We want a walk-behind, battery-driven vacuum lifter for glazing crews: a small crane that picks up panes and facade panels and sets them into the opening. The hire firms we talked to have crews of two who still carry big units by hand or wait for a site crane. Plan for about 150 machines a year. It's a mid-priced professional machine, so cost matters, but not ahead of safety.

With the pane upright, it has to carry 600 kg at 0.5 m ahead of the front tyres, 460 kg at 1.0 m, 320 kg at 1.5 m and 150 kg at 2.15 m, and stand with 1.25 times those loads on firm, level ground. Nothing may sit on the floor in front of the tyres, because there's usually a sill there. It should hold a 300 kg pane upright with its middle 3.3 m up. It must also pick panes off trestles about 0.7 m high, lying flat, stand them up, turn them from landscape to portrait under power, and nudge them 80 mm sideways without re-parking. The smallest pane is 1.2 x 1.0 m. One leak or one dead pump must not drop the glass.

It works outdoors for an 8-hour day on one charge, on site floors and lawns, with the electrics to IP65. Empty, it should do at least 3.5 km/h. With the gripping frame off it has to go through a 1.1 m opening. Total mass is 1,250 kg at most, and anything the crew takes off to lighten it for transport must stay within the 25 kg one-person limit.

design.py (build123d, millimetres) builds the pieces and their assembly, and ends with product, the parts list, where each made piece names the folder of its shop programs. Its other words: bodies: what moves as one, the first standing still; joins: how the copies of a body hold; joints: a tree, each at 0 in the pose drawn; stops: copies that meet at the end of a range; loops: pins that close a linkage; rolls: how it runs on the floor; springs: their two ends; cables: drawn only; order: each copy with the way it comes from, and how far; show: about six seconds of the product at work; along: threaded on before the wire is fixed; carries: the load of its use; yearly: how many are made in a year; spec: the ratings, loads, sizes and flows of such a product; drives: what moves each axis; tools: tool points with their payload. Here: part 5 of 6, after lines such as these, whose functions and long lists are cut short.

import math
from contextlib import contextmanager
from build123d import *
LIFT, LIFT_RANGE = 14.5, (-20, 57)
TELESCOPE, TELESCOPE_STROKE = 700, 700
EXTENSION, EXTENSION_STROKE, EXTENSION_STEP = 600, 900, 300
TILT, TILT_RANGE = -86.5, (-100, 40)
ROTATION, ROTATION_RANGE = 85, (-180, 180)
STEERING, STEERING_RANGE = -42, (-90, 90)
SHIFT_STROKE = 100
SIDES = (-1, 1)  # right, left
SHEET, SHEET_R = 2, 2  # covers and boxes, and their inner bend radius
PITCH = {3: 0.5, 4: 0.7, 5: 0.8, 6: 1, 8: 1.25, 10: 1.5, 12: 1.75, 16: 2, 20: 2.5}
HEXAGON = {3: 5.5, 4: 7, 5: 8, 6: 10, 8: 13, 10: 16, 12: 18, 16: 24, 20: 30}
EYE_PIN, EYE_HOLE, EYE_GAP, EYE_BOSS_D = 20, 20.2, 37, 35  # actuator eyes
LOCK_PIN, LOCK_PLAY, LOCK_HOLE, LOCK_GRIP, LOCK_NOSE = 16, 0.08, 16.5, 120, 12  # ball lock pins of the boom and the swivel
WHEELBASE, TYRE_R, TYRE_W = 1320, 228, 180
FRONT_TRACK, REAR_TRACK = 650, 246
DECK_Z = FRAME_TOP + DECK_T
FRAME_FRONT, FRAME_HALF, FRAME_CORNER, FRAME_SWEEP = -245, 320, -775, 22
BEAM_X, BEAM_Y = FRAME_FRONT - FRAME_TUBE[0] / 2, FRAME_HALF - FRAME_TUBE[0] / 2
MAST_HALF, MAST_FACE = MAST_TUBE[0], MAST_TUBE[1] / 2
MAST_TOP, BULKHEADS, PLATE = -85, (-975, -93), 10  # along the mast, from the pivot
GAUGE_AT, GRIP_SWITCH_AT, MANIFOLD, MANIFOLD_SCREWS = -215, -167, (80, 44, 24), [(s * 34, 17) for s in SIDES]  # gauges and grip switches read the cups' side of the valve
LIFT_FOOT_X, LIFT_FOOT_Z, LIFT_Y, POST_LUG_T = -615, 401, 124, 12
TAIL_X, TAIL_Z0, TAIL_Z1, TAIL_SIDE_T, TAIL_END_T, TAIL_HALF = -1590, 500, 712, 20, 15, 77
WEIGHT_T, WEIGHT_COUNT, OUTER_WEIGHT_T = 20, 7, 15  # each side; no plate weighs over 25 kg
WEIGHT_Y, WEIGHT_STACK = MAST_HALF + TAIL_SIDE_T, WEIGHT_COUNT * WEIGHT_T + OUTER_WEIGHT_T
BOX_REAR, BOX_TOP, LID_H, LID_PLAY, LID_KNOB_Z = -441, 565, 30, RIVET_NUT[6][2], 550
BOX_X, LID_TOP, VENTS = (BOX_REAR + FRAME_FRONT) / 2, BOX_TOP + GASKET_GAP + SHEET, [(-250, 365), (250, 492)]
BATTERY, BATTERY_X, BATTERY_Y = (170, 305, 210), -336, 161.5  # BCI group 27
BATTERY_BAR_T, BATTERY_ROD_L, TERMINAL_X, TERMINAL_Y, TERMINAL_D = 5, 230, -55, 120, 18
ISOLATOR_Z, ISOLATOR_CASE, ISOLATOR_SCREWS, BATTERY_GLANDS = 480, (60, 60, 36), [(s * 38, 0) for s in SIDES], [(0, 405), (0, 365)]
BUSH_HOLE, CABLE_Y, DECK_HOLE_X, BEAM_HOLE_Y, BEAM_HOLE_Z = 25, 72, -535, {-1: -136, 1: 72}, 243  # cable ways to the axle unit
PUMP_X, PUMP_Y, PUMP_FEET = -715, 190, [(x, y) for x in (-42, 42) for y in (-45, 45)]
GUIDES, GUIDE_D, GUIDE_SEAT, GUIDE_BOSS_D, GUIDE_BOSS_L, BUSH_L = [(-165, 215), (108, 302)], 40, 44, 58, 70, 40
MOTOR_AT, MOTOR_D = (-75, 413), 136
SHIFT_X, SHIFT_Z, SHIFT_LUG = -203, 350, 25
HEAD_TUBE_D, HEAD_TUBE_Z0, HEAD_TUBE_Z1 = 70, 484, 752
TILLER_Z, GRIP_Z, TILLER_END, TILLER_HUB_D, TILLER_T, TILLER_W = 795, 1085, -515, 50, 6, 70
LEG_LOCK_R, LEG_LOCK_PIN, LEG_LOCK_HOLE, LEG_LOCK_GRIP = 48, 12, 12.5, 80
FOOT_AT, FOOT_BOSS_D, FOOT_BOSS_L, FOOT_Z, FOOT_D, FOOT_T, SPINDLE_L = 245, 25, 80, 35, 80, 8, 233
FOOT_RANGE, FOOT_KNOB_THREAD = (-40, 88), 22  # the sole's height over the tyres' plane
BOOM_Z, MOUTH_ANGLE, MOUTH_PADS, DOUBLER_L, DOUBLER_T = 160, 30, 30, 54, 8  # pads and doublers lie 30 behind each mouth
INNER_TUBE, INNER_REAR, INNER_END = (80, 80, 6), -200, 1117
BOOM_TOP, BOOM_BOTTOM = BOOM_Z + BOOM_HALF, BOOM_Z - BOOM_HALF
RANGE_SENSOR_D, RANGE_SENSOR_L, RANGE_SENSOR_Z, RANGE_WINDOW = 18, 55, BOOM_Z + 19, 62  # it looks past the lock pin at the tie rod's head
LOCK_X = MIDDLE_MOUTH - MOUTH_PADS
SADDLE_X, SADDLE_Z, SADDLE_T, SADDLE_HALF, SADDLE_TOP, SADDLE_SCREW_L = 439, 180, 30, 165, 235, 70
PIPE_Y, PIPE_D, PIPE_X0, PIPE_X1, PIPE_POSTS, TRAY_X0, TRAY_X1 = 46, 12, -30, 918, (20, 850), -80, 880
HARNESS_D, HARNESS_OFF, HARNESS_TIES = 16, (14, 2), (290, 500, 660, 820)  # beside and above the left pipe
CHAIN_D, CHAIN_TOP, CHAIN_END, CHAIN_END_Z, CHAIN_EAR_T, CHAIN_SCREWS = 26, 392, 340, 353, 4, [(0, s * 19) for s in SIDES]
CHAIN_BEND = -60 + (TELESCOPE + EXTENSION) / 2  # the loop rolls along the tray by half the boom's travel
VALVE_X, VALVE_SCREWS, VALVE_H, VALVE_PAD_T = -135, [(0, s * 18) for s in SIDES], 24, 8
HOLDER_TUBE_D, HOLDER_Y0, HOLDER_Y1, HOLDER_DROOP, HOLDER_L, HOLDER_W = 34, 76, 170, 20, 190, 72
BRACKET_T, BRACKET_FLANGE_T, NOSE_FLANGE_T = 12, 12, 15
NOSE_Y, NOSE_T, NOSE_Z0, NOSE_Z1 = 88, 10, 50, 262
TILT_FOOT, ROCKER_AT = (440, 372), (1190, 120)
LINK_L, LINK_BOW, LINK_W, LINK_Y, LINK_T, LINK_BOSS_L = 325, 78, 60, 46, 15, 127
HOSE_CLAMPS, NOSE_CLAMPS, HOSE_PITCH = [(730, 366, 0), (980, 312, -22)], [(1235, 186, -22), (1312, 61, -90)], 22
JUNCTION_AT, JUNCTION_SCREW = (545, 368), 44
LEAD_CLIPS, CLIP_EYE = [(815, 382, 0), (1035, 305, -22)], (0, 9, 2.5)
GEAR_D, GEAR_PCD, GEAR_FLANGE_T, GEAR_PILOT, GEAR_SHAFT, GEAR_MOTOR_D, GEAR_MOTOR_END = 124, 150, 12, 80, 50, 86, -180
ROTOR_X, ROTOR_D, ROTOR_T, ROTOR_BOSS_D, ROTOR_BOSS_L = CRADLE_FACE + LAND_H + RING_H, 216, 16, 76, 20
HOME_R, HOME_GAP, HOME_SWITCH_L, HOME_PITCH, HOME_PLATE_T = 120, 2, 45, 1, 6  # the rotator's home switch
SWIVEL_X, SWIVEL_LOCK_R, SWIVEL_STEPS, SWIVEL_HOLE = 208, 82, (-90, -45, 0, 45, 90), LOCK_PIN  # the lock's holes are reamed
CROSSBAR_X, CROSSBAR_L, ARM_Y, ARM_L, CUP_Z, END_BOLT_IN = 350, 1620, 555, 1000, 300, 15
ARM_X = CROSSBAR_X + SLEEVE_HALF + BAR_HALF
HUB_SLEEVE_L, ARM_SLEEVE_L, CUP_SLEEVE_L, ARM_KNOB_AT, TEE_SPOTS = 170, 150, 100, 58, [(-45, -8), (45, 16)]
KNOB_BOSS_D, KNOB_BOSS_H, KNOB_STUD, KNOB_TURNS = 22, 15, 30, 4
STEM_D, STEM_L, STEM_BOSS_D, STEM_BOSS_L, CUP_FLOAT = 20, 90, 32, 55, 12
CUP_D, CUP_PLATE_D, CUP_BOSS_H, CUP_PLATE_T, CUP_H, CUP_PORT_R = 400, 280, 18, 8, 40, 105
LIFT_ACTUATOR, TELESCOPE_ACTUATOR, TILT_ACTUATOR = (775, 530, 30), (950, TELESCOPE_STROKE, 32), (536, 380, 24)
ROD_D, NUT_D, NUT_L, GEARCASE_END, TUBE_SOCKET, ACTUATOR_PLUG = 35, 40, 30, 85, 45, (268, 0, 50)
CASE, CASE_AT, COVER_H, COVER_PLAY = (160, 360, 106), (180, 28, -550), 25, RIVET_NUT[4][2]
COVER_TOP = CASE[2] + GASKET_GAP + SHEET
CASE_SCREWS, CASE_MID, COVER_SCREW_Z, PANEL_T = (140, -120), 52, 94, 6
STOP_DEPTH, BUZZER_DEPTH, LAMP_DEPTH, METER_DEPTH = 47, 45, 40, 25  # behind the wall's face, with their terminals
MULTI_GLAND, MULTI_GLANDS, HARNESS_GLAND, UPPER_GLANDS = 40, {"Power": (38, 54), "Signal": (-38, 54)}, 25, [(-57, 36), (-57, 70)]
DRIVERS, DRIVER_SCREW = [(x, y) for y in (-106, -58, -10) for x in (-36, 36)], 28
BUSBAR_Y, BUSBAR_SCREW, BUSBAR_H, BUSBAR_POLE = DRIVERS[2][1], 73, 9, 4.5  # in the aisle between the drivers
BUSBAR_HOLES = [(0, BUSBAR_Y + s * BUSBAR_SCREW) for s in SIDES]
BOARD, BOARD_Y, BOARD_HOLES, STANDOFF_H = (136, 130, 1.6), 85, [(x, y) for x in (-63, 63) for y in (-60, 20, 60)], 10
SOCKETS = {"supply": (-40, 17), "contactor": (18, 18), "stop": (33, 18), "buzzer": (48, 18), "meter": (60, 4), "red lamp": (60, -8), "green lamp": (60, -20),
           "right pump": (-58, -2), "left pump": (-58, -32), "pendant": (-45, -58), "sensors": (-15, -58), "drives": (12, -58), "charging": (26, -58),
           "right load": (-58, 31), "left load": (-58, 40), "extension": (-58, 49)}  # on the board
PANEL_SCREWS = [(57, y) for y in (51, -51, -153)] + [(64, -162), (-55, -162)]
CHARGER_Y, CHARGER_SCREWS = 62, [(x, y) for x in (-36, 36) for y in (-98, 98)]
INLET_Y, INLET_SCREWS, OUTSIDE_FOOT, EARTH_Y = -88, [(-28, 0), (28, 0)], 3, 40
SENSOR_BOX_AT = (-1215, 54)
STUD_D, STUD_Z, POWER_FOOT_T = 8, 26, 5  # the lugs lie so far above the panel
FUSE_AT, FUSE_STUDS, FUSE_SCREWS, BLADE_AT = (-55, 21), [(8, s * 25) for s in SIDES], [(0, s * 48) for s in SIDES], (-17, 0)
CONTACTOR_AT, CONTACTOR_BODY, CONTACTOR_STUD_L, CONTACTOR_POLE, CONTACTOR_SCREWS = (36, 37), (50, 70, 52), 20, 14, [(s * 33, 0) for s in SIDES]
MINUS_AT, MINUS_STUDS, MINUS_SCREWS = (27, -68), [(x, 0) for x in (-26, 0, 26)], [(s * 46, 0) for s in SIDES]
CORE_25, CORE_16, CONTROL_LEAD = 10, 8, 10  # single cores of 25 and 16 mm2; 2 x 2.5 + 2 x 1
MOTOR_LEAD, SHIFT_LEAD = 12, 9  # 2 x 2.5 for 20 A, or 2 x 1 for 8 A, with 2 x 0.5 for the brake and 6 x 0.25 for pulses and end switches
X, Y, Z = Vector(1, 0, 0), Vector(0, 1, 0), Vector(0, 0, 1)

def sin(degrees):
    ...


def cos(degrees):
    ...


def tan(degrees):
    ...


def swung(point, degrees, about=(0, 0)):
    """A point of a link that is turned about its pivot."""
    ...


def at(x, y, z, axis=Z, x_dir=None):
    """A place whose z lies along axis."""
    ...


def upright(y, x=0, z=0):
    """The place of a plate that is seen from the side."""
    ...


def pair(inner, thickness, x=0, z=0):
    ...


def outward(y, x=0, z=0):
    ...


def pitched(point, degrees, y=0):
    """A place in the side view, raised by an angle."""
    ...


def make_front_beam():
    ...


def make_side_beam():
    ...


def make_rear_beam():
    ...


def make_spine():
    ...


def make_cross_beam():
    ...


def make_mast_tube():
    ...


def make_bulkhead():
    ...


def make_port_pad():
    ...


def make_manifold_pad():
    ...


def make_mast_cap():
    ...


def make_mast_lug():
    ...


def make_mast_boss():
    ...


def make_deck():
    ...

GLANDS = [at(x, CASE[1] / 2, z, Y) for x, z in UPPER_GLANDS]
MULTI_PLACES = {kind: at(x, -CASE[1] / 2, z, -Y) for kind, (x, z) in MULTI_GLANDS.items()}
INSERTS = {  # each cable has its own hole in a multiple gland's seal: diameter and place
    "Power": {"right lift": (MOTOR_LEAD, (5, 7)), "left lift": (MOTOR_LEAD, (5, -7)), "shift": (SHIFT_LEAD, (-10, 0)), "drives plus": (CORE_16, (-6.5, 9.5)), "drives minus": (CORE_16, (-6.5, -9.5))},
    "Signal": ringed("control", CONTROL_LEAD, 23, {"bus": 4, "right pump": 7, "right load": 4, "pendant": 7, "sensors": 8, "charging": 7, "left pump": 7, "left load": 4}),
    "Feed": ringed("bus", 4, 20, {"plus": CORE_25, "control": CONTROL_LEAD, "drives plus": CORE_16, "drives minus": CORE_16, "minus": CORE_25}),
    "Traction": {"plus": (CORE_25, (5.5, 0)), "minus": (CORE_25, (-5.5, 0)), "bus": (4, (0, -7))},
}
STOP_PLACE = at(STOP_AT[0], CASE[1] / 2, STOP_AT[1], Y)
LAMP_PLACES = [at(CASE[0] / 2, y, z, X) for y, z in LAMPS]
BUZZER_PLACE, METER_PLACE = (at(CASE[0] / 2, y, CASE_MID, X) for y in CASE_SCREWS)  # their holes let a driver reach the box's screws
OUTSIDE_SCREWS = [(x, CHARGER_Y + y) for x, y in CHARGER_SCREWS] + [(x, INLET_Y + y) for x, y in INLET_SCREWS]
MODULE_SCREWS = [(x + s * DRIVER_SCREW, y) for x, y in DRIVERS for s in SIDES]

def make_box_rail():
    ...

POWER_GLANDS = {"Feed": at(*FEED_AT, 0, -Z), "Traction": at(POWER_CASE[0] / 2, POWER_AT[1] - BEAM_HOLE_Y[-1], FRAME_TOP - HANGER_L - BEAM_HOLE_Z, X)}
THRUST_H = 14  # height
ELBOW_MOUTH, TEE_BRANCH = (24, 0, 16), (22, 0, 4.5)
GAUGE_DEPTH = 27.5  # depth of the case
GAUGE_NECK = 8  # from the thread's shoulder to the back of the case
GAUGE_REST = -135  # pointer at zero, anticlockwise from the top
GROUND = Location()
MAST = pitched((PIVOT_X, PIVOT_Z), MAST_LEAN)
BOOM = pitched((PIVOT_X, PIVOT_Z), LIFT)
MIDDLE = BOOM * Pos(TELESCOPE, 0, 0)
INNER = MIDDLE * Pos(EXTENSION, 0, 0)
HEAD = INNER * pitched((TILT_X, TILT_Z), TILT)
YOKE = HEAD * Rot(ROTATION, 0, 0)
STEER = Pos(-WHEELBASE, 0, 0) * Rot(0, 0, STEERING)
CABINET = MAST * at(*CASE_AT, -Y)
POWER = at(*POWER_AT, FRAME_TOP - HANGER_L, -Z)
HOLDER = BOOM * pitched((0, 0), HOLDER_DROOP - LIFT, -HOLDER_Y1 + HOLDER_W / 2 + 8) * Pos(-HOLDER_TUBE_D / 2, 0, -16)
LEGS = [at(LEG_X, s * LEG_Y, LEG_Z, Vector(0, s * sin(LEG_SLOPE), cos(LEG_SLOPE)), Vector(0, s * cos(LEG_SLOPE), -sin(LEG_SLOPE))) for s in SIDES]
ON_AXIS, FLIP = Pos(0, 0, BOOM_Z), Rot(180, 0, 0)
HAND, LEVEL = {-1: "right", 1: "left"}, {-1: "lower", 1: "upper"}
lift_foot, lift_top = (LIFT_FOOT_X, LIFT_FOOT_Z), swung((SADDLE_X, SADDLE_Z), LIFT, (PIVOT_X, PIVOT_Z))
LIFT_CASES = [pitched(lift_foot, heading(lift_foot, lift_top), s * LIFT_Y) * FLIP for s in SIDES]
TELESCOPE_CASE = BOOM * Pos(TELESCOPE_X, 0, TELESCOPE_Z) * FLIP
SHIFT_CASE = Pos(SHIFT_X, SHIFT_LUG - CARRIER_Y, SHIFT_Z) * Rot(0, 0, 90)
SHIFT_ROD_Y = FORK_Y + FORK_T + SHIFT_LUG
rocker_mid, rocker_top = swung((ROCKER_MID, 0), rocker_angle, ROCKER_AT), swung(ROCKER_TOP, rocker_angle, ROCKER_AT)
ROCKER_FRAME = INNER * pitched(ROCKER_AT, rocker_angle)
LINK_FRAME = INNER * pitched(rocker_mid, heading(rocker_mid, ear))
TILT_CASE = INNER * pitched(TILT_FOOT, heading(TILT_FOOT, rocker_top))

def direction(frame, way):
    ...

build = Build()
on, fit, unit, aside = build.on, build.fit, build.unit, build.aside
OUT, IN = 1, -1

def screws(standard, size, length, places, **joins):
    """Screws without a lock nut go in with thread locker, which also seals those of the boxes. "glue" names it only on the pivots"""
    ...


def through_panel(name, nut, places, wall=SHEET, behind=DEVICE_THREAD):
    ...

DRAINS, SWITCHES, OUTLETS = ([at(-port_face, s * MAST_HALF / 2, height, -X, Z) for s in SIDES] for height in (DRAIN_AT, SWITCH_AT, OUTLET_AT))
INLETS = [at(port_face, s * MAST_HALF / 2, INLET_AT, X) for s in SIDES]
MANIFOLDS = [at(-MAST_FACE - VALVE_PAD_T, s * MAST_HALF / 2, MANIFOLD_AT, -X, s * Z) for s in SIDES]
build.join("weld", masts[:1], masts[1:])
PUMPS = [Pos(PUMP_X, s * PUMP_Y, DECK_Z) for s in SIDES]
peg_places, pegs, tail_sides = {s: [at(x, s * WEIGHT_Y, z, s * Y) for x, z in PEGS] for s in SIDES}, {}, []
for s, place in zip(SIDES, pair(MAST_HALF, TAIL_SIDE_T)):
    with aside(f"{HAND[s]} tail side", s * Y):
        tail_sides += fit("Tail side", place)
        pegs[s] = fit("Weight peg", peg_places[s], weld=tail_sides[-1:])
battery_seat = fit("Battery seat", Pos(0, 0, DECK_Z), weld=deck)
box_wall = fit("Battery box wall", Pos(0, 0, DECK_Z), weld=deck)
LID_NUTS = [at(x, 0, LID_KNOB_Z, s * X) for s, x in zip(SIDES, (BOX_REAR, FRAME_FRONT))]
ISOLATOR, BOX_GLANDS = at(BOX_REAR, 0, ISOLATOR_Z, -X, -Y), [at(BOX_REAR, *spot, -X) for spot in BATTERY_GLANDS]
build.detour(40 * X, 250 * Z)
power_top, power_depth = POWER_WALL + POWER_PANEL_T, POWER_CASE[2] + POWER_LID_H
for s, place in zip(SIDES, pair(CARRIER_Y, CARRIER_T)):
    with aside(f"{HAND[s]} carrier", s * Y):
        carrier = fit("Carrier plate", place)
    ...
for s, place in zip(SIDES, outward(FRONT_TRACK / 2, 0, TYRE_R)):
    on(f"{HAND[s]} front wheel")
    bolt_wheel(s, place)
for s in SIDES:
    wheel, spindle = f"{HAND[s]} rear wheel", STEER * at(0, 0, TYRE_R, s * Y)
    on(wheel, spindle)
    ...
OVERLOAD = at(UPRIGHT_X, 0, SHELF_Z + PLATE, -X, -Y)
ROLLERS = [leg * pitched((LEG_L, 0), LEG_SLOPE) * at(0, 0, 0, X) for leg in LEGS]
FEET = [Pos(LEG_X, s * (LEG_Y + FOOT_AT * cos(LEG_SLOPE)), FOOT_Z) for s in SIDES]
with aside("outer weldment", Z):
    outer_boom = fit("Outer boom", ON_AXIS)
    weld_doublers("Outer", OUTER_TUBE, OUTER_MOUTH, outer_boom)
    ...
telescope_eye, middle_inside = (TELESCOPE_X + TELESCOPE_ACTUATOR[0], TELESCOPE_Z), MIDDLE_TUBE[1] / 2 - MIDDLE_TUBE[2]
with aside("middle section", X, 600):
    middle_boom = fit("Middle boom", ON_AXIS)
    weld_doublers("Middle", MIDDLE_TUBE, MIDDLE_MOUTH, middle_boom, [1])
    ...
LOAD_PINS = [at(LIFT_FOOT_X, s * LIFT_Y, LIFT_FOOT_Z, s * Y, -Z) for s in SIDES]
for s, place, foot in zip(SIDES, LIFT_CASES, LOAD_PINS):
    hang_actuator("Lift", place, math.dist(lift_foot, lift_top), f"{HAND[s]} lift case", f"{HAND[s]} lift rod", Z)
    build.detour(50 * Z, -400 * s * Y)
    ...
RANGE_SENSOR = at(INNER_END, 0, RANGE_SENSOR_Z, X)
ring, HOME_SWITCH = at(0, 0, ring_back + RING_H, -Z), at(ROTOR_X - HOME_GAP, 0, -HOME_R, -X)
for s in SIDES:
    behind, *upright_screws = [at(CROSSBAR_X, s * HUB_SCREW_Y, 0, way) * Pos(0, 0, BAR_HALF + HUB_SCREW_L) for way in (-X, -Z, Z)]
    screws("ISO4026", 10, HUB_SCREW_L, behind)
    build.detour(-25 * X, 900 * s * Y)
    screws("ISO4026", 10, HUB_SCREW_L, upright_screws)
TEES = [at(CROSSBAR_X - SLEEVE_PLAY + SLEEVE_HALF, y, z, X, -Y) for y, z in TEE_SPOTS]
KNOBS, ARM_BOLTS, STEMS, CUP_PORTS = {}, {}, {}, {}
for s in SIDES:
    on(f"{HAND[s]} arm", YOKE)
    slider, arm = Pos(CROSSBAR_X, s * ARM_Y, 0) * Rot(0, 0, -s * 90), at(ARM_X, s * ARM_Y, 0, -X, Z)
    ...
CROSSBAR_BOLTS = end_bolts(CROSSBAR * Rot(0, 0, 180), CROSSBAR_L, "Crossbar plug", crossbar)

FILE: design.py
# ---------------------------------------------------------------- vacuum system
on("chassis")
fit("Vacuum pump", PUMPS, OUT, 300)
screws("ISO7380", 5, 12, [pump * Pos(x, y, 5) for pump in PUMPS for x, y in PUMP_FEET])
on("chassis", MAST)
for s, inlet in zip(SIDES, INLETS):
    fit("Intake filter", inlet * Pos(0, 0, 40), crimp=fit("Check valve", inlet, travel=20))
    build.detour(20 * X, 200 * Z, 400 * s * Y)
fit("Drain plug", DRAINS, travel=20)
TRAPS = [outlet * at(*ELBOW_MOUTH, X) for outlet in OUTLETS]
fit("Intake filter", TRAPS, travel=20, crimp=fit("Hose elbow", OUTLETS, travel=20))
SENSE_PORTS = [place * at(0, MANIFOLD[1] / 2, MANIFOLD[2] / 2, Y, s * X) for s, place in zip(SIDES, MANIFOLDS)]
GAUGES, GRIP_SWITCHES = ([at(-MAST_FACE - VALVE_PAD_T - MANIFOLD[2], s * MAST_HALF / 2, height, -X, -Y) for s in SIDES] for height in (GAUGE_AT, GRIP_SWITCH_AT))
for s, manifold, switch in zip(SIDES, MANIFOLDS, SWITCHES):
    from_the_side = -35 * X, 400 * s * Y
    fit("Vacuum switch", switch)
    build.detour(*from_the_side)
    fit("Manifold", manifold)
    build.detour(*from_the_side)
    screws("ISO4762", 4, 30, [manifold * Pos(*spot, MANIFOLD[2]) for spot in MANIFOLD_SCREWS])
    build.detour(*from_the_side)
fit("Hose elbow", SENSE_PORTS, travel=20)
for s, switch, place in zip(SIDES, GRIP_SWITCHES, GAUGES):
    from_the_side = -15 * X, 400 * s * Y
    fit("Grip switch", switch)
    build.detour(*from_the_side)
    unit(-X, *[(f"Gauge {part}", place) for part in ("stem", "case", "dial")], ("Gauge pointer", place, f"{HAND[s]} pointer"))
    build.detour(*from_the_side)
on("outer boom", BOOM)
ties = [build.enter("Cable tie", at(x, PIPE_Y, SADDLE_TOP + PIPE_D / 2, X)) for x in HARNESS_TIES]
build.steps.append({"put": ties, "in_place": "tied"})
build.join("tie", ties, pipes[1:])
PIPE_TEES = [at(PIPE_X0, s * PIPE_Y, SADDLE_TOP + PIPE_D / 2, -X, s * Y) for s in SIDES]
fit("Pipe tee", PIPE_TEES, travel=25, crimp=pipes)
fit("Pipe union", [at(PIPE_X1, s * PIPE_Y, SADDLE_TOP + PIPE_D / 2, X) for s in SIDES], travel=25, crimp=pipes)
fit("Release valve", Pos(VALVE_X, 0, BOOM_TOP + VALVE_PAD_T))
screws("ISO4762", 6, 30, [Pos(VALVE_X + x, y, BOOM_TOP + VALVE_PAD_T + VALVE_H) for x, y in VALVE_SCREWS])
for body, place in (("outer boom", BOOM * Pos(PIPE_POSTS[1], 0, SADDLE_TOP + SHEET)), ("inner boom", INNER * Pos(CHAIN_END, 0, CHAIN_END_Z - CHAIN_D / 2))):
    on(body, place)
    fit("Chain end", GROUND, travel=40)
    screws("ISO7380", 4, 12, [Pos(*spot, CHAIN_EAR_T) for spot in CHAIN_SCREWS])
on("inner boom", INNER)
CLAMPS = [pitched((x, z), slope, y) * at(0, 0, 0, Y) for y, clamps in ((INNER_TUBE[0] / 2 + BRACKET_T, HOSE_CLAMPS), (NOSE_Y + NOSE_T, NOSE_CLAMPS)) for x, z, slope in clamps]
clamps = fit("Hose clamp", CLAMPS[:-1]) + fit("Coupling clamp", CLAMPS[-1])
fit("Hose coupling", [CLAMPS[-1] * at(0, s * HOSE_PITCH / 2, 11, X) for s in SIDES], travel=50, clamp=clamps[-1:])
screws("ISO7380", 6, 30, [clamp * Pos(0, 0, 22) for clamp in CLAMPS])
CLIPS = [pitched((x, z), slope, INNER_TUBE[0] / 2 + BRACKET_T) * at(0, 0, 0, Y, -X) for x, z, slope in LEAD_CLIPS]
fit("Lead clip", CLIPS, travel=20)
screws("ISO7380", 4, 12, [clip * Pos(0, 0, 6) for clip in CLIPS])

# ---------------------------------------------------------------- electrics
HEAD_JUNCTION = INNER * at(JUNCTION_AT[0], INNER_TUBE[0] / 2 + BRACKET_T, JUNCTION_AT[1], Y)
TAIL_JUNCTION = Pos(*SENSOR_BOX_AT, TAIL_Z1 + PLATE)
for body, place in (("inner boom", HEAD_JUNCTION), ("chassis", TAIL_JUNCTION)):
    on(body, place)
    fit("Junction box", GROUND, travel=40)
    screws("ISO7380", 4, 10, [Pos(s * JUNCTION_SCREW, 0, 4) for s in SIDES])
EARTH = MAST * at(MAST_FACE + PLATE, EARTH_Y, CASE_AT[2] + CASE_SCREWS[1], X)  # on a spot of the lower rail that is kept bare
on("chassis", EARTH)
fit("Earth lug", GROUND, travel=20)
screws("ISO7380", 6, 10, Pos(0, 0, 1))
on("chassis", CABINET)
COVER_NUTS = outward(CASE[1] / 2, 0, COVER_SCREW_Z)
panel_top = SHEET + PANEL_T
with aside("equipment", X, 40):
    trough = fit("Equipment box", GROUND)
    box_ends = [fit(name, place, OUT, weld=trough)[0] for name, place in zip(("Lower box end", "Upper box end"), pair(CASE[1] / 2 - SHEET, SHEET))]
    fit("Rivet nut M4", COVER_NUTS, travel=20, crimp=box_ends)
    fit("Mounting panel", Pos(0, 0, SHEET))
    screws("ISO7380", 4, 6, [at(x, y, 0, -Z) for x, y in PANEL_SCREWS])
    fit("Charger", at(0, CHARGER_Y, 0, -Z, Y))
    fit("Mains inlet", at(0, INLET_Y, 0, -Z, -X))
    screws("ISO7380", 5, 10, [at(x, y, -OUTSIDE_FOOT, -Z) for x, y in OUTSIDE_SCREWS])
    fit("Motor driver", [Pos(*spot, panel_top) for spot in DRIVERS])
    screws("ISO7380", 4, 8, [Pos(*spot, panel_top + 4) for spot in MODULE_SCREWS])
    fit("Standoff", [Pos(*spot, panel_top) for spot in BUSBAR_HOLES])
    fit("Busbar", at(0, BUSBAR_Y, panel_top + STANDOFF_H, Z, Y))
    screws("ISO7380", 3, 8, [Pos(*spot, panel_top + STANDOFF_H + 3) for spot in BUSBAR_HOLES])
    fit("Standoff", [Pos(x, BOARD_Y + y, panel_top) for x, y in BOARD_HOLES])
    fit("Logic board", Pos(0, BOARD_Y, panel_top + STANDOFF_H))
    screws("ISO7380", 3, 6, [Pos(x, BOARD_Y + y, panel_top + STANDOFF_H + BOARD[2]) for x, y in BOARD_HOLES])
    through_panel("Cable gland", "Gland nut", GLANDS[:1])
    through_panel("Harness gland", "Gland nut M25", GLANDS[1:])
    for kind, place in MULTI_PLACES.items():
        through_panel(f"{kind} gland", "Large gland nut", [place])
screws("ISO7380", 8, 10, [at(SHEET - CASE[0] / 2, y, CASE_MID, X) for y in CASE_SCREWS])
DEVICES = {"Buzzer": (BUZZER_PLACE, BUZZER_DEPTH), "Battery meter": (METER_PLACE, METER_DEPTH), "Green lamp": (LAMP_PLACES[0], LAMP_DEPTH),
           "Red lamp": (LAMP_PLACES[1], LAMP_DEPTH), "Stop button": (STOP_PLACE, STOP_DEPTH)}
for name, (place, depth) in DEVICES.items():
    through_panel(name, "Panel nut", [place], behind=depth)
with aside("cover", Z, COVER_H):
    cover = fit("Equipment cover", at(0, 0, COVER_TOP, -Z))
    fit("Cover gasket", at(0, 0, COVER_TOP - SHEET, -Z), glue=cover)
screws("ISO7380", 4, 12, [nut * Pos(0, 0, COVER_PLAY + SHEET) for nut in COVER_NUTS])

# ---------------------------------------------------------------- counterweights, then the batteries
on("chassis")
for k, (name, thickness) in enumerate(WEIGHT_COUNT * [("Counterweight", WEIGHT_T)] + [("Outer counterweight", OUTER_WEIGHT_T)]):
    fit(name, pair(WEIGHT_Y + k * WEIGHT_T, thickness), OUT, 200, rests=pegs[-1] + pegs[1])  # they hang on the pegs, and the washers clamp the stack
peg_ends = [peg * Pos(0, 0, WEIGHT_STACK) for s in SIDES for peg in peg_places[s]]
fit("Weight washer", [end * Pos(0, 0, PLATE / 2) for end in peg_ends])
screws("ISO10642", 12, 25, [end * Pos(0, 0, PLATE) for end in peg_ends])
fit("Battery rod", Pos(BATTERY_X, 0, DECK_Z + 1 + BATTERY_ROD_L), travel=300, glue=battery_seat)  # thread locker
battery_z = DECK_Z + BATTERY[2] / 2
for s in SIDES:
    fit("Battery cushion", [at(FRAME_FRONT - SHEET, s * BATTERY_Y, battery_z, -X), at(BATTERY_X, s * (FRAME_HALF - SHEET), battery_z, -s * Y)], Z, 300, glue=box_wall)
batteries = fit("Battery", [Pos(BATTERY_X, s * BATTERY_Y, DECK_Z) for s in SIDES], travel=300)
fit("Battery bar", Pos(BATTERY_X, 0, DECK_Z + BATTERY[2]))
fit("Lock nut M8", Pos(BATTERY_X, 0, DECK_Z + BATTERY[2] + BATTERY_BAR_T))
for name, s, k in (("Battery clamp", -1, -1), ("Battery clamp", -1, 1), ("Terminal fuse", 1, -1), ("Battery clamp", 1, 1)):
    fit(name, Pos(BATTERY_X + TERMINAL_X, s * BATTERY_Y + k * TERMINAL_Y, DECK_Z + BATTERY[2]), travel=60, clamp=[batteries[SIDES.index(s)]])
with aside("lid", Z, 60):
    lid = fit("Battery lid", at(BOX_X, 0, LID_TOP, -Z))
    fit("Lid gasket", at(BOX_X, 0, LID_TOP - SHEET, -Z), glue=lid)
fit("Lid knob", [nut * Pos(0, 0, LID_PLAY + SHEET) for nut in LID_NUTS], travel=25)


# ================================================================ cables and hoses
CABLES = []
SHEATH, GREY_SHEATH, RED_CORE, EARTH_CORE, HOSE = "black rubber", "light grey plastic", "red plastic", "green plastic", {-1: "#8e2a3c plastic", 1: "#33479a plastic"}


def via(body, frame, *corners):
    return [(body, (frame * Pos(*corner)).position) for corner in corners]


def cable(diameter, finish, *runs):
    """Lays a cable from corner to corner, with each bend as wide as its legs allow."""
    bodies, corners = zip(*[corner for run in runs for corner in run])
    legs = [b - a for a, b in zip(corners, corners[1:])]
    turns = [0] + [tan(a.get_angle(b) / 2) for a, b in zip(legs, legs[1:])] + [0]
    through = [[bodies[0], list(corners[0]), list(legs[0].normalized())]]
    for k, (before, after) in enumerate(zip(legs, legs[1:]), 1):
        radius = min(before.length / (turns[k - 1] + turns[k] + 1e-9), after.length / (turns[k] + turns[k + 1] + 1e-9), 40 * diameter)
        for way, side in ((before.normalized(), -1), (after.normalized(), 1)):
            spot = corners[k] + way * side * radius * turns[k]
            if min(math.dist(spot, through[-1][1]), math.dist(spot, corners[-1])) > 1:
                through.append([bodies[k], list(spot), list(way)])
    CABLES.append({"d": diameter, "finish": finish, "through": through + [[bodies[-1], list(corners[-1]), list(legs[-1].normalized())]]})


def in_box(*corners):
    return via("chassis", CABINET, *corners)


def in_power_box(*corners):
    return via("chassis", POWER, *corners)


def on_chassis(*corners):
    return via("chassis", GROUND, *corners)


def gland(place, inside, outside):
    """Out of a box, straight for so far before and behind its wall."""
    return via("chassis", place, (0, 0, -inside), (0, 0, -10), (0, 0, 28), (0, 0, outside))


def sealed(kind, name, inside, outside):
    """The same, through a cable's own hole in a multiple gland."""
    place = CABINET * MULTI_PLACES[kind] if kind in MULTI_PLACES else POWER * POWER_GLANDS[kind]
    return via("chassis", place * Pos(INSERTS[kind][name][1]), (0, 0, -inside), (0, 0, -11), (0, 0, 39), (0, 0, outside))


def lug(unit_at, stud, way, straight):
    """From a lug on a stud in the power box, straight for so far."""
    return via("chassis", POWER * Pos(*unit_at, power_top + STUD_Z) * Pos(stud), way * STUD_D / 2, way * straight)


def device(name, straight):
    """To the terminals on the back of a panel device."""
    place, depth = DEVICES[name]
    return via("chassis", CABINET * place, (0, 0, -depth - straight), (0, 0, -depth))


def plug(name, height):
    """From a socket of the logic board up to a height in the box."""
    x, y = SOCKETS[name]
    return in_box((x, BOARD_Y + y, panel_top + STANDOFF_H + BOARD[2]), (x, BOARD_Y + y, height))


def driver(number, x, y, height):
    """From a terminal on a motor driver's top up to a height in the box."""
    return via("chassis", CABINET * Pos(*DRIVERS[number]), (x, y, panel_top + 26), (x, y, height))


def actuator_lead(body, case, straight):
    return via(body, case * Pos(ACTUATOR_PLUG), (straight, 0, 0), (0, 0, 0))


# ---------------------------------------------------------------- supply
POSTS = Pos(BATTERY_X + TERMINAL_X, 0, DECK_Z + BATTERY[2] + 12)
inner_post, outer_post = BATTERY_Y - TERMINAL_Y, BATTERY_Y + TERMINAL_Y
cable(CORE_25, SHEATH, via("chassis", POSTS, (14, -outer_post, 0), (100, -outer_post, 0), (100, outer_post, 0), (14, outer_post, 0)))
cable(CORE_25, RED_CORE, via("chassis", POSTS, (11, inner_post + 36, 3), (31, 76, 8), (59, -6, 44), (-4, 1, 10), (-9, 3, -53)), via("chassis", ISOLATOR, (0, 0, -5)))

cable(CORE_25, RED_CORE, lug(FUSE_AT, FUSE_STUDS[1], X, 34), in_power_box((-9, 1, 59), (-16, -49, 79)), sealed("Feed", "plus", 23, 52),
      on_chassis((-499, -59, 372)), via("chassis", ISOLATOR, (39, -72, 41), (19, -ISOLATOR_CASE[1] / 2, 24)))
cable(CORE_25, SHEATH, lug(MINUS_AT, MINUS_STUDS[1], Vector(-cos(45), 0, sin(45)), 29), in_power_box((-26, -63, 72)), sealed("Feed", "minus", 48, 90),
      on_chassis((-524, -50, 384)), gland(BOX_GLANDS[0], 62, 80)[::-1], via("chassis", POSTS, (12, 2, -52), (9, 13, -5), (2, 14 - inner_post, 6)))
# The charger feeds the batteries directly, so it also charges with the isolator off; its relay tells the logic board to lock the drives.
cable(7, SHEATH, in_box((-38, CHARGER_Y - 90, -42), (-41, -54, -45), (-97, -248, -56)), on_chassis((-691, 20, 392), (-565, -2, 396)), gland(BOX_GLANDS[1], 78, 60)[::-1], on_chassis((-363, 0, 470)))
cable(3.5, RED_CORE, on_chassis((-363, 2, 470), (-367, 6, 523), (-354, 36, 547)), via("chassis", POSTS, (14, inner_post, -5)))
cable(3.5, SHEATH, on_chassis((-363, -2, 470), (-372, -5, 538), (-319, -22, 567)), via("chassis", POSTS, (14, -inner_post, -5)))
cable(7, GREY_SHEATH, plug("charging", 58), in_box((-19, 0, 80), (-53, -44, 53)), sealed("Signal", "charging", 38, 53), in_box((-57, -257, -4), (-38, -53, -20), (-38, CHARGER_Y - 90, -24)))
cable(4, EARTH_CORE, in_box((-22, INLET_Y + 18, -12), (-77.5, INLET_Y + 18, -12)), via("chassis", EARTH, (0, 16, 2.5)))
cable(7, SHEATH, in_box((22, INLET_Y, -30), (78, INLET_Y, -30), (78, 0, -30), (46, 0, -30)))

# ---------------------------------------------------------------- in the power box and the equipment box
live_pole, switched_pole = [(s * CONTACTOR_POLE, FUSE_AT[1] + FUSE_STUDS[0][1] - CONTACTOR_AT[1]) for s in SIDES]
cable(CORE_25, RED_CORE, lug(FUSE_AT, FUSE_STUDS[0], X, 20), lug(CONTACTOR_AT, live_pole, -X, 20)[::-1])
lower_fan, upper_fan = in_power_box((-62, -22, 78)), in_box((-14, 62, 62))  # here the control lead's sheath ends
cable(CONTROL_LEAD, SHEATH, lower_fan, sealed("Feed", "control", 108, 55), on_chassis((-562, -52, 404), (-754, -75, 427)), sealed("Signal", "control", 31, 66)[::-1], in_box((-19, -75, 69)), upper_fan)
cable(3.5, RED_CORE, lower_fan, in_power_box((-69, 8, 62)), via("chassis", POWER * Pos(*FUSE_AT, power_top + STUD_Z) * Pos(BLADE_AT), (0, 0, 22), (0, 0, 10)))
cable(3.5, SHEATH, lower_fan, in_power_box((-40, -21, 67), (30, -40, 42)), lug(MINUS_AT, MINUS_STUDS[2], Y, 21)[::-1])
cable(4, SHEATH, lower_fan, in_power_box((36, 29, 82)), via("chassis", POWER * Pos(*CONTACTOR_AT, power_top + CONTACTOR_BODY[2]), (0, 22, 9), (0, 22, 0)))
cable(6, SHEATH, upper_fan, plug("supply", 30)[::-1])
cable(4, SHEATH, upper_fan, plug("contactor", 27)[::-1])
cable(3, SHEATH, plug("stop", 33), device("Stop button", 7))
cable(3, SHEATH, plug("buzzer", 39), in_box((28, 123, 50)), device("Buzzer", 16))
cable(3, SHEATH, plug("green lamp", 27), in_box((31, 46, 39)), device("Green lamp", 11))
cable(3, SHEATH, plug("red lamp", 26), in_box((30, 41, 62)), device("Red lamp", 11))
cable(3, SHEATH, plug("meter", 45), in_box((58, 41, 51), (55, -61, 52), (47, -96, 52)), device("Battery meter", 11))
feeds = {
    -1: lug(CONTACTOR_AT, switched_pole, Z, 40) + in_power_box((-11, -47, 88)) + sealed("Feed", "drives plus", 77, 76) + on_chassis((-630, -47, 409), (-675, -40, 422))
    + sealed("Power", "drives plus", 16, 65)[::-1] + in_box((10, -91, 76)),
    1: lug(MINUS_AT, MINUS_STUDS[2], Vector(-cos(60), 0, sin(60)), 15) + in_power_box((-39, -44, 76)) + sealed("Feed", "drives minus", 61, 98) + on_chassis((-615, -41, 400), (-686, -15, 430))
    + sealed("Power", "drives minus", 38, 68)[::-1] + in_box((17, -90, 56)),
}
for s, finish in zip(SIDES, (RED_CORE, SHEATH)):  # contactor and minus bar to the busbar, and from there to each driver
    pole, busbar_top = s * BUSBAR_POLE, panel_top + STANDOFF_H + BUSBAR_H
    cable(CORE_16, finish, feeds[s], in_box((pole, BUSBAR_Y + 16, 62 - 4 * s), (pole, BUSBAR_Y + 16, busbar_top)))
    for n, (x, y) in enumerate(DRIVERS):
        side = math.copysign(1, x)
        along = 2 * s + 4 * side - 10
        cable(3.8, finish, in_box((pole, y + along, busbar_top), (pole, y + along, 47)), driver(n, -9 * side, along, 47)[::-1])
for n in range(1, len(DRIVERS)):  # the drive bus runs from driver to driver
    cable(2, GREY_SHEATH, driver(n, -3, -19, 41), driver(n - 1, 3, -19 if n % 2 else 19, 41)[::-1])
cable(2, GREY_SHEATH, plug("drives", 41), driver(5, 3, 17, 41)[::-1])

# ---------------------------------------------------------------- to the drives on the chassis
cable(MOTOR_LEAD, SHEATH, driver(5, 9, 0, 93), in_box((41, -80, 88)), sealed("Power", "right lift", 23, 76),
      on_chassis((-627, -50, 426)), via("right lift case", LIFT_CASES[0], (154, -70, 22), (322, -92, 50)), actuator_lead("right lift case", LIFT_CASES[0], 48))
cable(MOTOR_LEAD, SHEATH, driver(3, 9, 6, 72), in_box((69, -119, 80)), sealed("Power", "left lift", 31, 88),
      on_chassis((-626, 38, 452)), via("left lift case", LIFT_CASES[1], (150, 78, 20), (322, 92, 44)), actuator_lead("left lift case", LIFT_CASES[1], 48))
cable(7, SHEATH, plug("right pump", 62), in_box((-54, -59, 73)), sealed("Signal", "right pump", 42, 61), on_chassis((-777, -83, 431)), via("chassis", PUMPS[0], (0, 10, 130), (0, 10, 79)))
cable(7, SHEATH, plug("left pump", 44), in_box((-58, -71, 70)), sealed("Signal", "left pump", 59, 61), on_chassis((-774, 58, 434)), via("chassis", PUMPS[1], (0, 10, 130), (0, 10, 79)))
pin_head = -EYE_GAP / 2 - POST_LUG_T - 22
cable(4, GREY_SHEATH, plug("right load", 30), in_box((-64, 62, 57), (-66, -72, 66)), sealed("Signal", "right load", 16, 60),
      on_chassis((-779, -51, 415)), via("chassis", LOAD_PINS[0], (0, 0, pin_head - 13), (0, 0, pin_head)))
cable(4, GREY_SHEATH, plug("left load", 38), in_box((-72, 58, 46), (-51, -42, 45)), sealed("Signal", "left load", 65, 53),
      on_chassis((-735, 6, 427)), via("chassis", LOAD_PINS[1], (0, 0, pin_head - 9), (0, 0, pin_head)))


def through_beam(side, beside=0, above=0):
    """Through the front beam, so far off the middle of its grommets."""
    return on_chassis(*[(BEAM_X + x, BEAM_HOLE_Y[side] + beside, BEAM_HOLE_Z + above) for x in (-30, 28, 42 + 12 * (side > 0))])


def to_inverter(name, inside):
    """Out of the power box, through the front beam and over the guide's boss."""
    beside, above = (-off for off in INSERTS["Traction"][name][1])
    return (sealed("Traction", name, inside, 50) + through_beam(-1, beside, above) + on_chassis((-176, BEAM_HOLE_Y[-1] + beside, 262 + above))
            + via("axle unit", GROUND, (-46 - above, beside - 180, 280 + above), (-46 - above, beside - 180, 335), (-46 - above, beside - 180, 350)))


cable(CORE_25, RED_CORE, lug(CONTACTOR_AT, switched_pole, Vector(6, -4, -2).normalized(), 14), to_inverter("plus", 24))
cable(CORE_25, SHEATH, lug(MINUS_AT, MINUS_STUDS[0], Vector(cos(60), sin(60), 0), 30), to_inverter("minus", 55))
cable(4, GREY_SHEATH, driver(0, 14, 0, 51), in_box((-26, -130, 57)), sealed("Signal", "bus", 24, 48), on_chassis((-740, -35, 431), (-604, -45, 395)),
      sealed("Feed", "bus", 60, 50)[::-1], in_power_box((-45, -23, 48), (23, -20, 26)), to_inverter("bus", 30))
cable(SHIFT_LEAD, SHEATH, driver(1, 0, 12, 65), in_box((29, -129, 62)), sealed("Power", "shift", 18, 85), on_chassis((-638, 21, 415), (DECK_HOLE_X, CABLE_Y, 405), (DECK_HOLE_X, CABLE_Y, DECK_Z + 4), (DECK_HOLE_X, CABLE_Y, DECK_Z - 6),
      (DECK_HOLE_X, CABLE_Y, BEAM_HOLE_Z)), through_beam(1), via("axle unit", GROUND, (-170, 111, 349), (-184, 116, 371)), actuator_lead("shift case", SHIFT_CASE, 36))
for x, z in (swung((57, 0), angle, MOTOR_AT) for angle in (135, 150, 165)):  # the motor's three phases
    cable(CORE_16, SHEATH, via("axle unit", GROUND, (x, -166, z), (x, -40, z)))
cable(4, SHEATH, via("axle unit", GROUND, (-115, -166, 413), (-115, -88, 413)))  # brake
cable(4, GREY_SHEATH, via("axle unit", GROUND, (-75, -166, 413), (-75, -106, 413)))  # encoder

# ---------------------------------------------------------------- pendant, tiller and sensors
coil = via("chassis", MAST, (55, -97, -422), (0, -97, -398), (-85, -105, -305)) + via("outer boom", BOOM, (-165, -122, -165)) + via("outer boom", HOLDER, (-212, 0, -30))
cable(24, GREY_SHEATH, coil)
cable(7, GREY_SHEATH, plug("pendant", 45), in_box((-61, -60, 59)), sealed("Signal", "pendant", 39, 65), in_box((-80, -241, -10), (-96, -139, -85), (-85, 118, -62), (-85, 118, -28), (-85, 118, 60), (-87, 118, 92), (-88, 118, 128)),
      coil, via("outer boom", HOLDER, (-215, 0, 24), (10 - HOLDER_L, 0, 24)))
cable(8, SHEATH, plug("sensors", 50), in_box((-31, -92, 62)), sealed("Signal", "sensors", 37, 95), in_box((-25, -237, -12), (-46, -156, -66)), on_chassis((-946, 117, 781)), via("chassis", TAIL_JUNCTION, (110, 22, 20), (70, 12, 18), (37, 12, 18)))
cable(4, SHEATH, via("chassis", TAIL_JUNCTION, (-10, 18, 32), (-14, 26, 300)), via("chassis", OVERLOAD, (0, 135, 15), (0, 99, 15)))
for s, tank, grip in zip(SIDES, SWITCHES, GRIP_SWITCHES):
    cable(4, SHEATH, via("chassis", TAIL_JUNCTION, (-24, 7 * s - 7, 32), (-24, 7 * s - 7, 52)), via("chassis", MAST * tank, (-3, -15, 53), (0, 0, 40)))
    cable(4, SHEATH, via("chassis", TAIL_JUNCTION, (6 * s, 10, 32), (6 * s, 10, 90), (-30 + 6 * s, 10, 170), (-30 + 6 * s, 10, 268 + 4 * s)), via("chassis", MAST * grip, (0, 30, 54), (0, 0, 54), (0, 0, 40)))
cable(7, SHEATH, via("chassis", TAIL_JUNCTION, (-37, 12, 18), (-67, 5, 23), (-68, 132, 19), (-139, 124, 13), (-153, 8, 9)),  # a slack loop for the steering's whole lock
      via("steering", STEER, (-135, -5, 738), (-190, 0, 736), (-215, 0, 830), (-305, 0, 1060), (-380, 0, GRIP_Z), (TILLER_END + 64, 0, GRIP_Z)))

# ---------------------------------------------------------------- up the mast and along the boom; leads and hoses cross over at the pivot's axis, so that the lift doesn't stretch them
cable(MOTOR_LEAD, SHEATH, driver(4, -4, 6, 80), in_box((-43, 59, 69), (-49, 123, 50)), gland(CABINET * GLANDS[0], 18, 64), via("chassis", MAST, (102, 67, -234), (-11, 97, -86)),
      via("outer boom", BOOM, (0, 100, 0), (102, 85, -48), (471, 71, -17)), actuator_lead("telescope case", TELESCOPE_CASE, 20))
cable(4, SHEATH, via("chassis", TAIL_JUNCTION, (22, 14, 32), (22, 14, 70)), via("chassis", MAST, (-70, 90, -140), (-24, 88, -45)),
      via("outer boom", BOOM, (-14, 92, 0), (-44, 86, 148), (-60, 72, 260), (-71, 19, 254), (VALVE_X + 47, 0, 240), (VALVE_X + 37, 0, 240)))  # the valve's contact


def in_chain(y, up):
    """Through the drag chain, so far off its middle."""
    low, high, bend = SADDLE_TOP + SHEET + CHAIN_D / 2 + up, CHAIN_TOP - up, CHAIN_BEND + up
    return via("outer boom", BOOM, (TRAY_X1, y, low), (bend, y, low), (bend, y, high)) + via("inner boom", INNER, (CHAIN_END - 80, y, CHAIN_END_Z - up), (CHAIN_END, y, CHAIN_END_Z - up))


cable(CHAIN_D, "#4a4e57 plastic", in_chain(0, 0))
splice = in_box((UPPER_GLANDS[1][0], 105, 84))  # here the cores of tilt, rotator and extension sensor enter one sheath
tied = [(x, PIPE_Y + HARNESS_OFF[0], SADDLE_TOP + PIPE_D / 2 + HARNESS_OFF[1]) for x in (215, 280, 835, 870)]
harness = (splice + gland(CABINET * GLANDS[1], 30, 83) + via("chassis", MAST, (109, 71, -189), (44, 103, -84))
           + via("outer boom", BOOM, (0, 118, 0), (159, 150, 182), *tied, (962, 186, 230), (1041, 0, SADDLE_TOP + SHEET + HARNESS_D / 2)) + in_chain(0, (HARNESS_D - CHAIN_D) / 2)
           + via("inner boom", INNER, (CHAIN_END + 34, 0, CHAIN_END_Z + 5), (404, 67, 368)) + via("inner boom", HEAD_JUNCTION, (-37, 0, 18)))
cable(HARNESS_D, SHEATH, harness)
cable(10, SHEATH, driver(2, -4, 6, 93), in_box((-47, -3, 92)), splice)
cable(7, SHEATH, driver(0, -4, 10, 87), in_box((-30, 101, 109)), splice)
cable(3, SHEATH, plug("extension", 44), in_box((-62, 128, 65), (-69, 111, 108)), splice)
cable(5, SHEATH, via("inner boom", INNER * RANGE_SENSOR, (0, 0, RANGE_SENSOR_L), (0, 0, RANGE_SENSOR_L + 24)), via("inner boom", INNER, (1170, 55, 268)),
      *[via("inner boom", INNER * clip * Pos(CLIP_EYE), (-lead, 0, 0), (-10, 0, 0), (10, 0, 0), (trail, 0, 0)) for clip, lead, trail in zip(CLIPS[::-1], (40, 24), (180, 170))], via("inner boom", HEAD_JUNCTION, (60, -15, 14), (37, -15, 14)))
cable(4, SHEATH, via("head", HEAD * HOME_SWITCH, (0, 0, HOME_SWITCH_L), (0, 0, HOME_SWITCH_L + 16)), via("head", HEAD, (39, 56, -93), (-81, -8, -68), (-75, 0, -GEAR_MOTOR_D / 2)))  # joins the rotator's lead
cable(MOTOR_LEAD, SHEATH, via("inner boom", HEAD_JUNCTION, (20, -22, 18), (20, -68, 18)), via("tilt case", TILT_CASE, (320, 104, 50)), actuator_lead("tilt case", TILT_CASE, 55))
cable(14, SHEATH, via("inner boom", HEAD_JUNCTION, (37, 0, 18), (70, 0, 18)),
      via("inner boom", INNER, (700, 86, 366), (850, 86, 366), (996, 92, 274), (1081, 91, 220), (1092, 67, -10), (1120, 40, -145), (1205, 10, -135), (1235, 0, 15)),
      via("head", HEAD, (-107, 0, -155), (-100, 0, -90), (-100, 0, -GEAR_MOTOR_D / 2)))

# ---------------------------------------------------------------- two vacuum circuits; each holds two cups that lie across from each other
for n, s in enumerate(SIDES):
    pipe_z, lane = SADDLE_TOP + PIPE_D / 2, s * HOSE_PITCH / 2
    cable(8, HOSE[s], via("chassis", PUMPS[n], (-48, -52, 100), (-90, -52, 100)), on_chassis((-805, 80 * s, 335), (-680, 60 * s, 335)), via("chassis", MAST * INLETS[n], (0, 0, 125), (0, 0, 94), (0, 0, 82)))
    cable(8, HOSE[s], via("chassis", MAST * SENSE_PORTS[n], (12, 0, 16), (25, 0, 16), (55, 0, 16)), via("chassis", MAST, (-20, -72, -77) if s < 0 else (-24, 74, -88)),
          via("outer boom", BOOM, (-25, -84, 17) if s < 0 else (-38, 86, 53), (PIPE_X0 - 20, s * 100, 150)), via("outer boom", BOOM * PIPE_TEES[n] * Pos(TEE_BRANCH), (32, 0, 0), (1, 0, 0), (-12, 0, 0)))
    cable(8, HOSE[s], via("chassis", MAST * TRAPS[n], (0, 0, 42), (0, 0, 53), (0, 0, 86 - 6 * s)), via("chassis", MAST, (-112, 112 - 8 * s, -8 - 7 * s)),
          via("outer boom", BOOM, (-25, 118 - 8 * s, 10), (-110 + 12 * s, 112 - 8 * s, 130), (-208 + 5 * s, 92 + 14 * s, pipe_z - 4), (-216 + 5 * s, s * PIPE_Y, pipe_z), (VALVE_X - 46, s * PIPE_Y, pipe_z), (VALVE_X - 33, s * PIPE_Y, pipe_z)))
    cable(8, HOSE[s], via("outer boom", BOOM, (VALVE_X + 33, s * PIPE_Y, pipe_z), (PIPE_X0 - 14, s * PIPE_Y, pipe_z)))
    cable(8, HOSE[s], via("outer boom", BOOM, (PIPE_X1 + 8, s * PIPE_Y, pipe_z), (PIPE_X1 + 58 + 5 * s, s * PIPE_Y, pipe_z), (PIPE_X1 + 58 + 5 * s, -8 * s, 266)), in_chain(-4.1 * s, 6.5),
          via("inner boom", INNER, (CHAIN_END + 28, -4.1 * s, 346), (385, 91, 360 - lane), (620, 91, 366 - 1.3 * lane), (670, 63, 366 - lane)),
          *[via("inner boom", INNER * clamp, (-lead, lane, 11), (-16, lane, 11), (16, lane, 11), (trail, lane, 11)) for clamp, lead, trail in zip(CLAMPS, (30, 60), (115, 40))],
          via("inner boom", INNER, (1100, 111, 250 - lane)), via("inner boom", INNER * CLAMPS[2], (-60, lane, 11), (16, lane, 11), (82 - lane, lane, 11)),
          via("inner boom", INNER * CLAMPS[3], (-20, lane, 11), (20, lane, 11)))
    cable(8, HOSE[s], via("inner boom", INNER * CLAMPS[3], (40, lane, 11), (68, lane, 11), (230, lane, 11)), via("yoke", YOKE, (330, -170 - lane, -410 - lane), (420, 30 + 2 * lane, -410 - lane)), via("yoke", YOKE * TEES[n], (0, 95, 20), (0, 48, 8), (0, 33, 8), (0, 20, 8)))
    for side in SIDES:
        level = s * side
        cup = f"{HAND[side]} {LEVEL[level]} cup"
        cable(8, HOSE[s], via("yoke", YOKE * TEES[n], (-10 * side, 11, 8), (-24 * side, 11, 8), (-45 * side, 11, 8)), via("yoke", YOKE, ((452 if side < 0 else 420) + 5 * s, 170 * side, 16 * s - 12), (420, 290 * side, 230 * level)),
              via(f"{HAND[side]} arm", YOKE, (387, 450 * side, 10 * s), (452, 525 * side, 20 * level)), via(cup, YOKE * CUP_PORTS[side, level], (110, 0, 16), (26, 0, 16), (12, 0, 16)))


# ================================================================ joints
def joint(name, kind, on_body, moves, place, axis, travel=None, drawn=0, **more):
    limits = {"range": [end - drawn for end in travel]} if travel else {}
    return {"name": name, "type": kind, "on": on_body, "moves": moves, "at": list(place.position), "axis": direction(place, axis), **limits, **more}


def stop(name, value, *between):
    return {"joint": name, "at": value, "between": list(between)}


def loop(first, second, place, axis=Y):
    return {"between": [first, second], "at": list(place.position), "axis": list(axis)}


LOCK_OUT, LEG_LOCK_OUT, KNOB_OUT = LOCK_GRIP + LOCK_NOSE + 5, LEG_LOCK_GRIP + LOCK_NOSE + 5, 360 * KNOB_TURNS
JOINTS = [
    joint("side shift", "slide", "chassis", "axle unit", upright(0, *GUIDES[0]), Z, (0, SHIFT_STROKE), SHIFT_STROKE / 2),
    joint("shift case", "hinge", "axle unit", "shift case", SHIFT_CASE, Y),
    joint("shift rod", "slide", "shift case", "shift rod", SHIFT_CASE, X, (0, SHIFT_STROKE), SHIFT_STROKE / 2),
    joint("steering", "hinge", "chassis", "steering", Pos(-WHEELBASE, 0, HEAD_TUBE_Z0), Z, STEERING_RANGE, STEERING, holds_by="hand"),
    joint("thrust cage", "hinge", "chassis", "thrust cage", Pos(-WHEELBASE, 0, HEAD_TUBE_Z0 - THRUST_H / 2), Z),
    joint("lift", "hinge", "chassis", "outer boom", BOOM, -Y, LIFT_RANGE, LIFT),
    joint("telescope", "slide", "outer boom", "middle boom", MIDDLE * ON_AXIS, X, (0, TELESCOPE_STROKE), TELESCOPE),
    joint("telescope case", "hinge", "outer boom", "telescope case", TELESCOPE_CASE, Y),
    joint("telescope rod", "slide", "telescope case", "telescope rod", TELESCOPE_CASE, X, (0, TELESCOPE_STROKE), TELESCOPE),
    joint("boom lock", "slide", "middle boom", "boom lock", MIDDLE * Pos(LOCK_X, 0, BOOM_Z), -Y, (0, LOCK_OUT), loose=True),
    # Set empty, with the boom within 8 degrees of level, where its greased pads hold it. They drag 0.2 kN drawn in and 0.5 kN at 600;
    # for the last step the yoke is set down on a trestle, which unloads them, and the telescope draws the middle boom back.
    joint("extension", "slide", "middle boom", "inner boom", INNER * ON_AXIS, X, (0, EXTENSION_STROKE), EXTENSION, holds_by=["Lock pin-1", "Inner boom-1"], after={"boom lock": LOCK_OUT}),
    joint("tilt", "hinge", "inner boom", "head", HEAD, -Y, TILT_RANGE, TILT),
    joint("rocker", "hinge", "inner boom", "rocker", ROCKER_FRAME, -Y),
    joint("link", "hinge", "rocker", "link", LINK_FRAME, -Y),
    joint("tilt case", "hinge", "inner boom", "tilt case", TILT_CASE, -Y),
    joint("tilt rod", "slide", "tilt case", "tilt rod", TILT_CASE, X, (0, TILT_ACTUATOR[1]), math.dist(TILT_FOOT, rocker_top) - TILT_ACTUATOR[0]),
    joint("rotation", "hinge", "head", "rotor", HEAD * Pos(ROTOR_X, 0, 0), X, ROTATION_RANGE, ROTATION),
    joint("swivel lock", "slide", "rotor", "swivel lock", YOKE * Pos(SWIVEL_X + SWIVEL_LOCK_R, 0, 0), Z, (0, LOCK_OUT), loose=True),
    joint("swivel", "hinge", "rotor", "yoke", YOKE * Pos(SWIVEL_X, 0, 0), Z, (SWIVEL_STEPS[0], SWIVEL_STEPS[-1]), holds_by=["Lock pin-2", "Tongue plate-2"],
          after={"swivel lock": LOCK_OUT, "rotation": -ROTATION, "tilt": -TILT}),  # swung with the crossbar level and the head straight
]
LOOPS = [
    loop("shift rod", "chassis", Pos(SHIFT_X, SHIFT_ROD_Y, SHIFT_Z), X),
    loop("telescope rod", "middle boom", MIDDLE * pitched(telescope_eye, 0)),
    loop("link", "head", LINK_FRAME * Pos(LINK_L, 0, 0)),
    loop("tilt rod", "rocker", INNER * pitched(rocker_top, 0)),
]
STOPS = [
    stop("side shift", -SHIFT_STROKE / 2, "Carrier plate-1", "Guide boss-1"),
    stop("side shift", SHIFT_STROKE / 2, "Carrier plate-2", "Guide boss-3"),
    stop("steering", STEERING_RANGE[0] - STEERING, "Column collar-1", "Steering stop-1"),
    stop("steering", STEERING_RANGE[1] - STEERING, "Column collar-1", "Steering stop-2"),
    stop("telescope", -TELESCOPE, "Telescope rod-1", "Telescope tube-1"),
    stop("telescope", TELESCOPE_STROKE - TELESCOPE, "Telescope rod-1", "Telescope tube-1"),
    stop("extension", -EXTENSION, "In buffer-1", "Middle cap-1"),
    stop("extension", EXTENSION_STROKE - EXTENSION, "Out buffer-1", "Stop head-1"),
]
ARM_TRAVEL = ((HUB_SLEEVE_L + ARM_SLEEVE_L) / 2, (CROSSBAR_L - ARM_SLEEVE_L - HEXAGON[8]) / 2 - END_BOLT_IN)
CUP_TRAVEL = (CUP_D - CUP_Z, (ARM_L - CUP_SLEEVE_L - HEXAGON[8]) / 2 - END_BOLT_IN)
for n, s in enumerate(SIDES):
    hand = HAND[s]
    JOINTS += [
        joint(f"{hand} front wheel", "hinge", "axle unit", f"{hand} front wheel", Pos(0, s * FRONT_TRACK / 2, TYRE_R), Y),
        joint(f"{hand} rear wheel", "hinge", "steering", f"{hand} rear wheel", STEER * Pos(0, s * REAR_TRACK / 2, TYRE_R), Y),
        joint(f"{hand} lift case", "hinge", "chassis", f"{hand} lift case", LIFT_CASES[n], Y),
        joint(f"{hand} lift rod", "slide", f"{hand} lift case", f"{hand} lift rod", LIFT_CASES[n], X, (0, LIFT_ACTUATOR[1]), math.dist(lift_foot, lift_top) - LIFT_ACTUATOR[0]),
        joint(f"{hand} leg lock", "slide", "chassis", f"{hand} leg lock", LEGS[n] * Pos(LEG_LOCK_R, 0, 0), Z, (0, LEG_LOCK_OUT), loose=True),
        joint(f"{hand} leg", "hinge", "chassis", f"{hand} leg", LEGS[n], s * Z, (0, 90), holds_by=[f"Leg lock pin-{n + 1}", f"Leg-{n + 1}"], after={f"{hand} leg lock": LEG_LOCK_OUT}),
        joint(f"{hand} roller", "hinge", f"{hand} leg", f"{hand} roller", ROLLERS[n], Z),
        joint(f"{hand} foot", "screw", f"{hand} leg", f"{hand} foot", FEET[n], -Z, [360 * (FOOT_Z - z) / PITCH[16] for z in reversed(FOOT_RANGE)], pitch=PITCH[16]),
        joint(f"{hand} pointer", "hinge", "chassis", f"{hand} pointer", MAST * GAUGES[n] * Pos(0, 0, GAUGE_NECK + GAUGE_DEPTH), -Z, (2 * GAUGE_REST, 0), holds_by="load"),
        joint(f"{hand} arm", "slide", "yoke", f"{hand} arm", YOKE * Pos(CROSSBAR_X, s * ARM_Y, 0), s * Y, ARM_TRAVEL, ARM_Y, holds_by=[KNOBS[f"{hand} arm"][0], "Crossbar-1"], after={f"{hand} arm knob": KNOB_OUT}),
    ]
    LOOPS.append(loop(f"{hand} lift rod", "outer boom", upright(s * LIFT_Y, *lift_top)))
    STOPS += [
        stop(f"{hand} leg", 0, f"Leg-{n + 1}", f"Leg stop-{2 * n + 1}"),
        stop(f"{hand} leg", 90, f"Leg-{n + 1}", f"Leg stop-{2 * n + 2}"),
        stop(f"{hand} arm", ARM_TRAVEL[0] - ARM_Y, f"Arm sleeve-{n + 1}", "Hub sleeve-1"),
        stop(f"{hand} arm", ARM_TRAVEL[1] - ARM_Y, f"Arm sleeve-{n + 1}", CROSSBAR_BOLTS[n]),
    ]
    for m, k in enumerate(SIDES):
        holder, cup, copy = f"{hand} {LEVEL[k]} holder", f"{hand} {LEVEL[k]} cup", 2 * n + m + 1
        JOINTS += [
            joint(holder, "slide", f"{hand} arm", holder, YOKE * Pos(ARM_X, s * ARM_Y, k * CUP_Z), k * Z, CUP_TRAVEL, CUP_Z, holds_by=[KNOBS[holder][0], f"Cup arm-{n + 1}"], after={f"{holder} knob": KNOB_OUT}),
            joint(cup, "turn-slide", holder, cup, YOKE * STEMS[s, k] * Pos(0, 0, STEM_BOSS_L / 2), -Z, (0, CUP_FLOAT)),
        ]
        STOPS += [
            stop(holder, CUP_TRAVEL[0] - CUP_Z, f"Cup seal-{copy}", f"Cup seal-{copy - k}"),
            stop(holder, CUP_TRAVEL[1] - CUP_Z, f"Cup sleeve-{copy}", ARM_BOLTS[s][m]),
            stop(f"{cup}.slide", 0, f"Cup stem-{copy}", f"Stem boss-{copy}"),
            stop(f"{cup}.slide", CUP_FLOAT, f"Cup plate-{copy}", f"Stem boss-{copy}"),
        ]
JOINTS += [joint(f"{body} knob", "screw", body, f"{body} knob", place, Z, (0, 360 * KNOB_STUD / PITCH[10]), pitch=PITCH[10], comes_out=True) for body, (_, place) in KNOBS.items()]


def copies(name, piece):
    return [place * piece for place in build.places[name]]


if __name__ == "__main__":
    assembly = Compound(children=[
        *copies("Mast tube", make_mast_tube()),  # Mast tube
        *copies("Bulkhead", make_bulkhead()),  # Bulkhead
        *copies("Port pad", make_port_pad()),  # Port pad

        *copies("Manifold pad", make_manifold_pad()),  # Manifold pad
        *copies("Mast cap", make_mast_cap()),  # Mast cap
        *copies("Mast lug", make_mast_lug()),  # Mast lug
        *copies("Mast boss", make_mast_boss()),  # Mast boss
        *copies("Box rail", make_box_rail()),  # Box rail
        *copies("Spine", make_spine()),  # Spine
        *copies("Front beam", make_front_beam()),  # Front beam
        *copies("Rear beam", make_rear_beam()),  # Rear beam
        *copies("Side beam", make_side_beam()),  # Side beam
        *copies("Cross beam", make_cross_beam()),  # Cross beam
        *copies("Deck", make_deck()),  # Deck
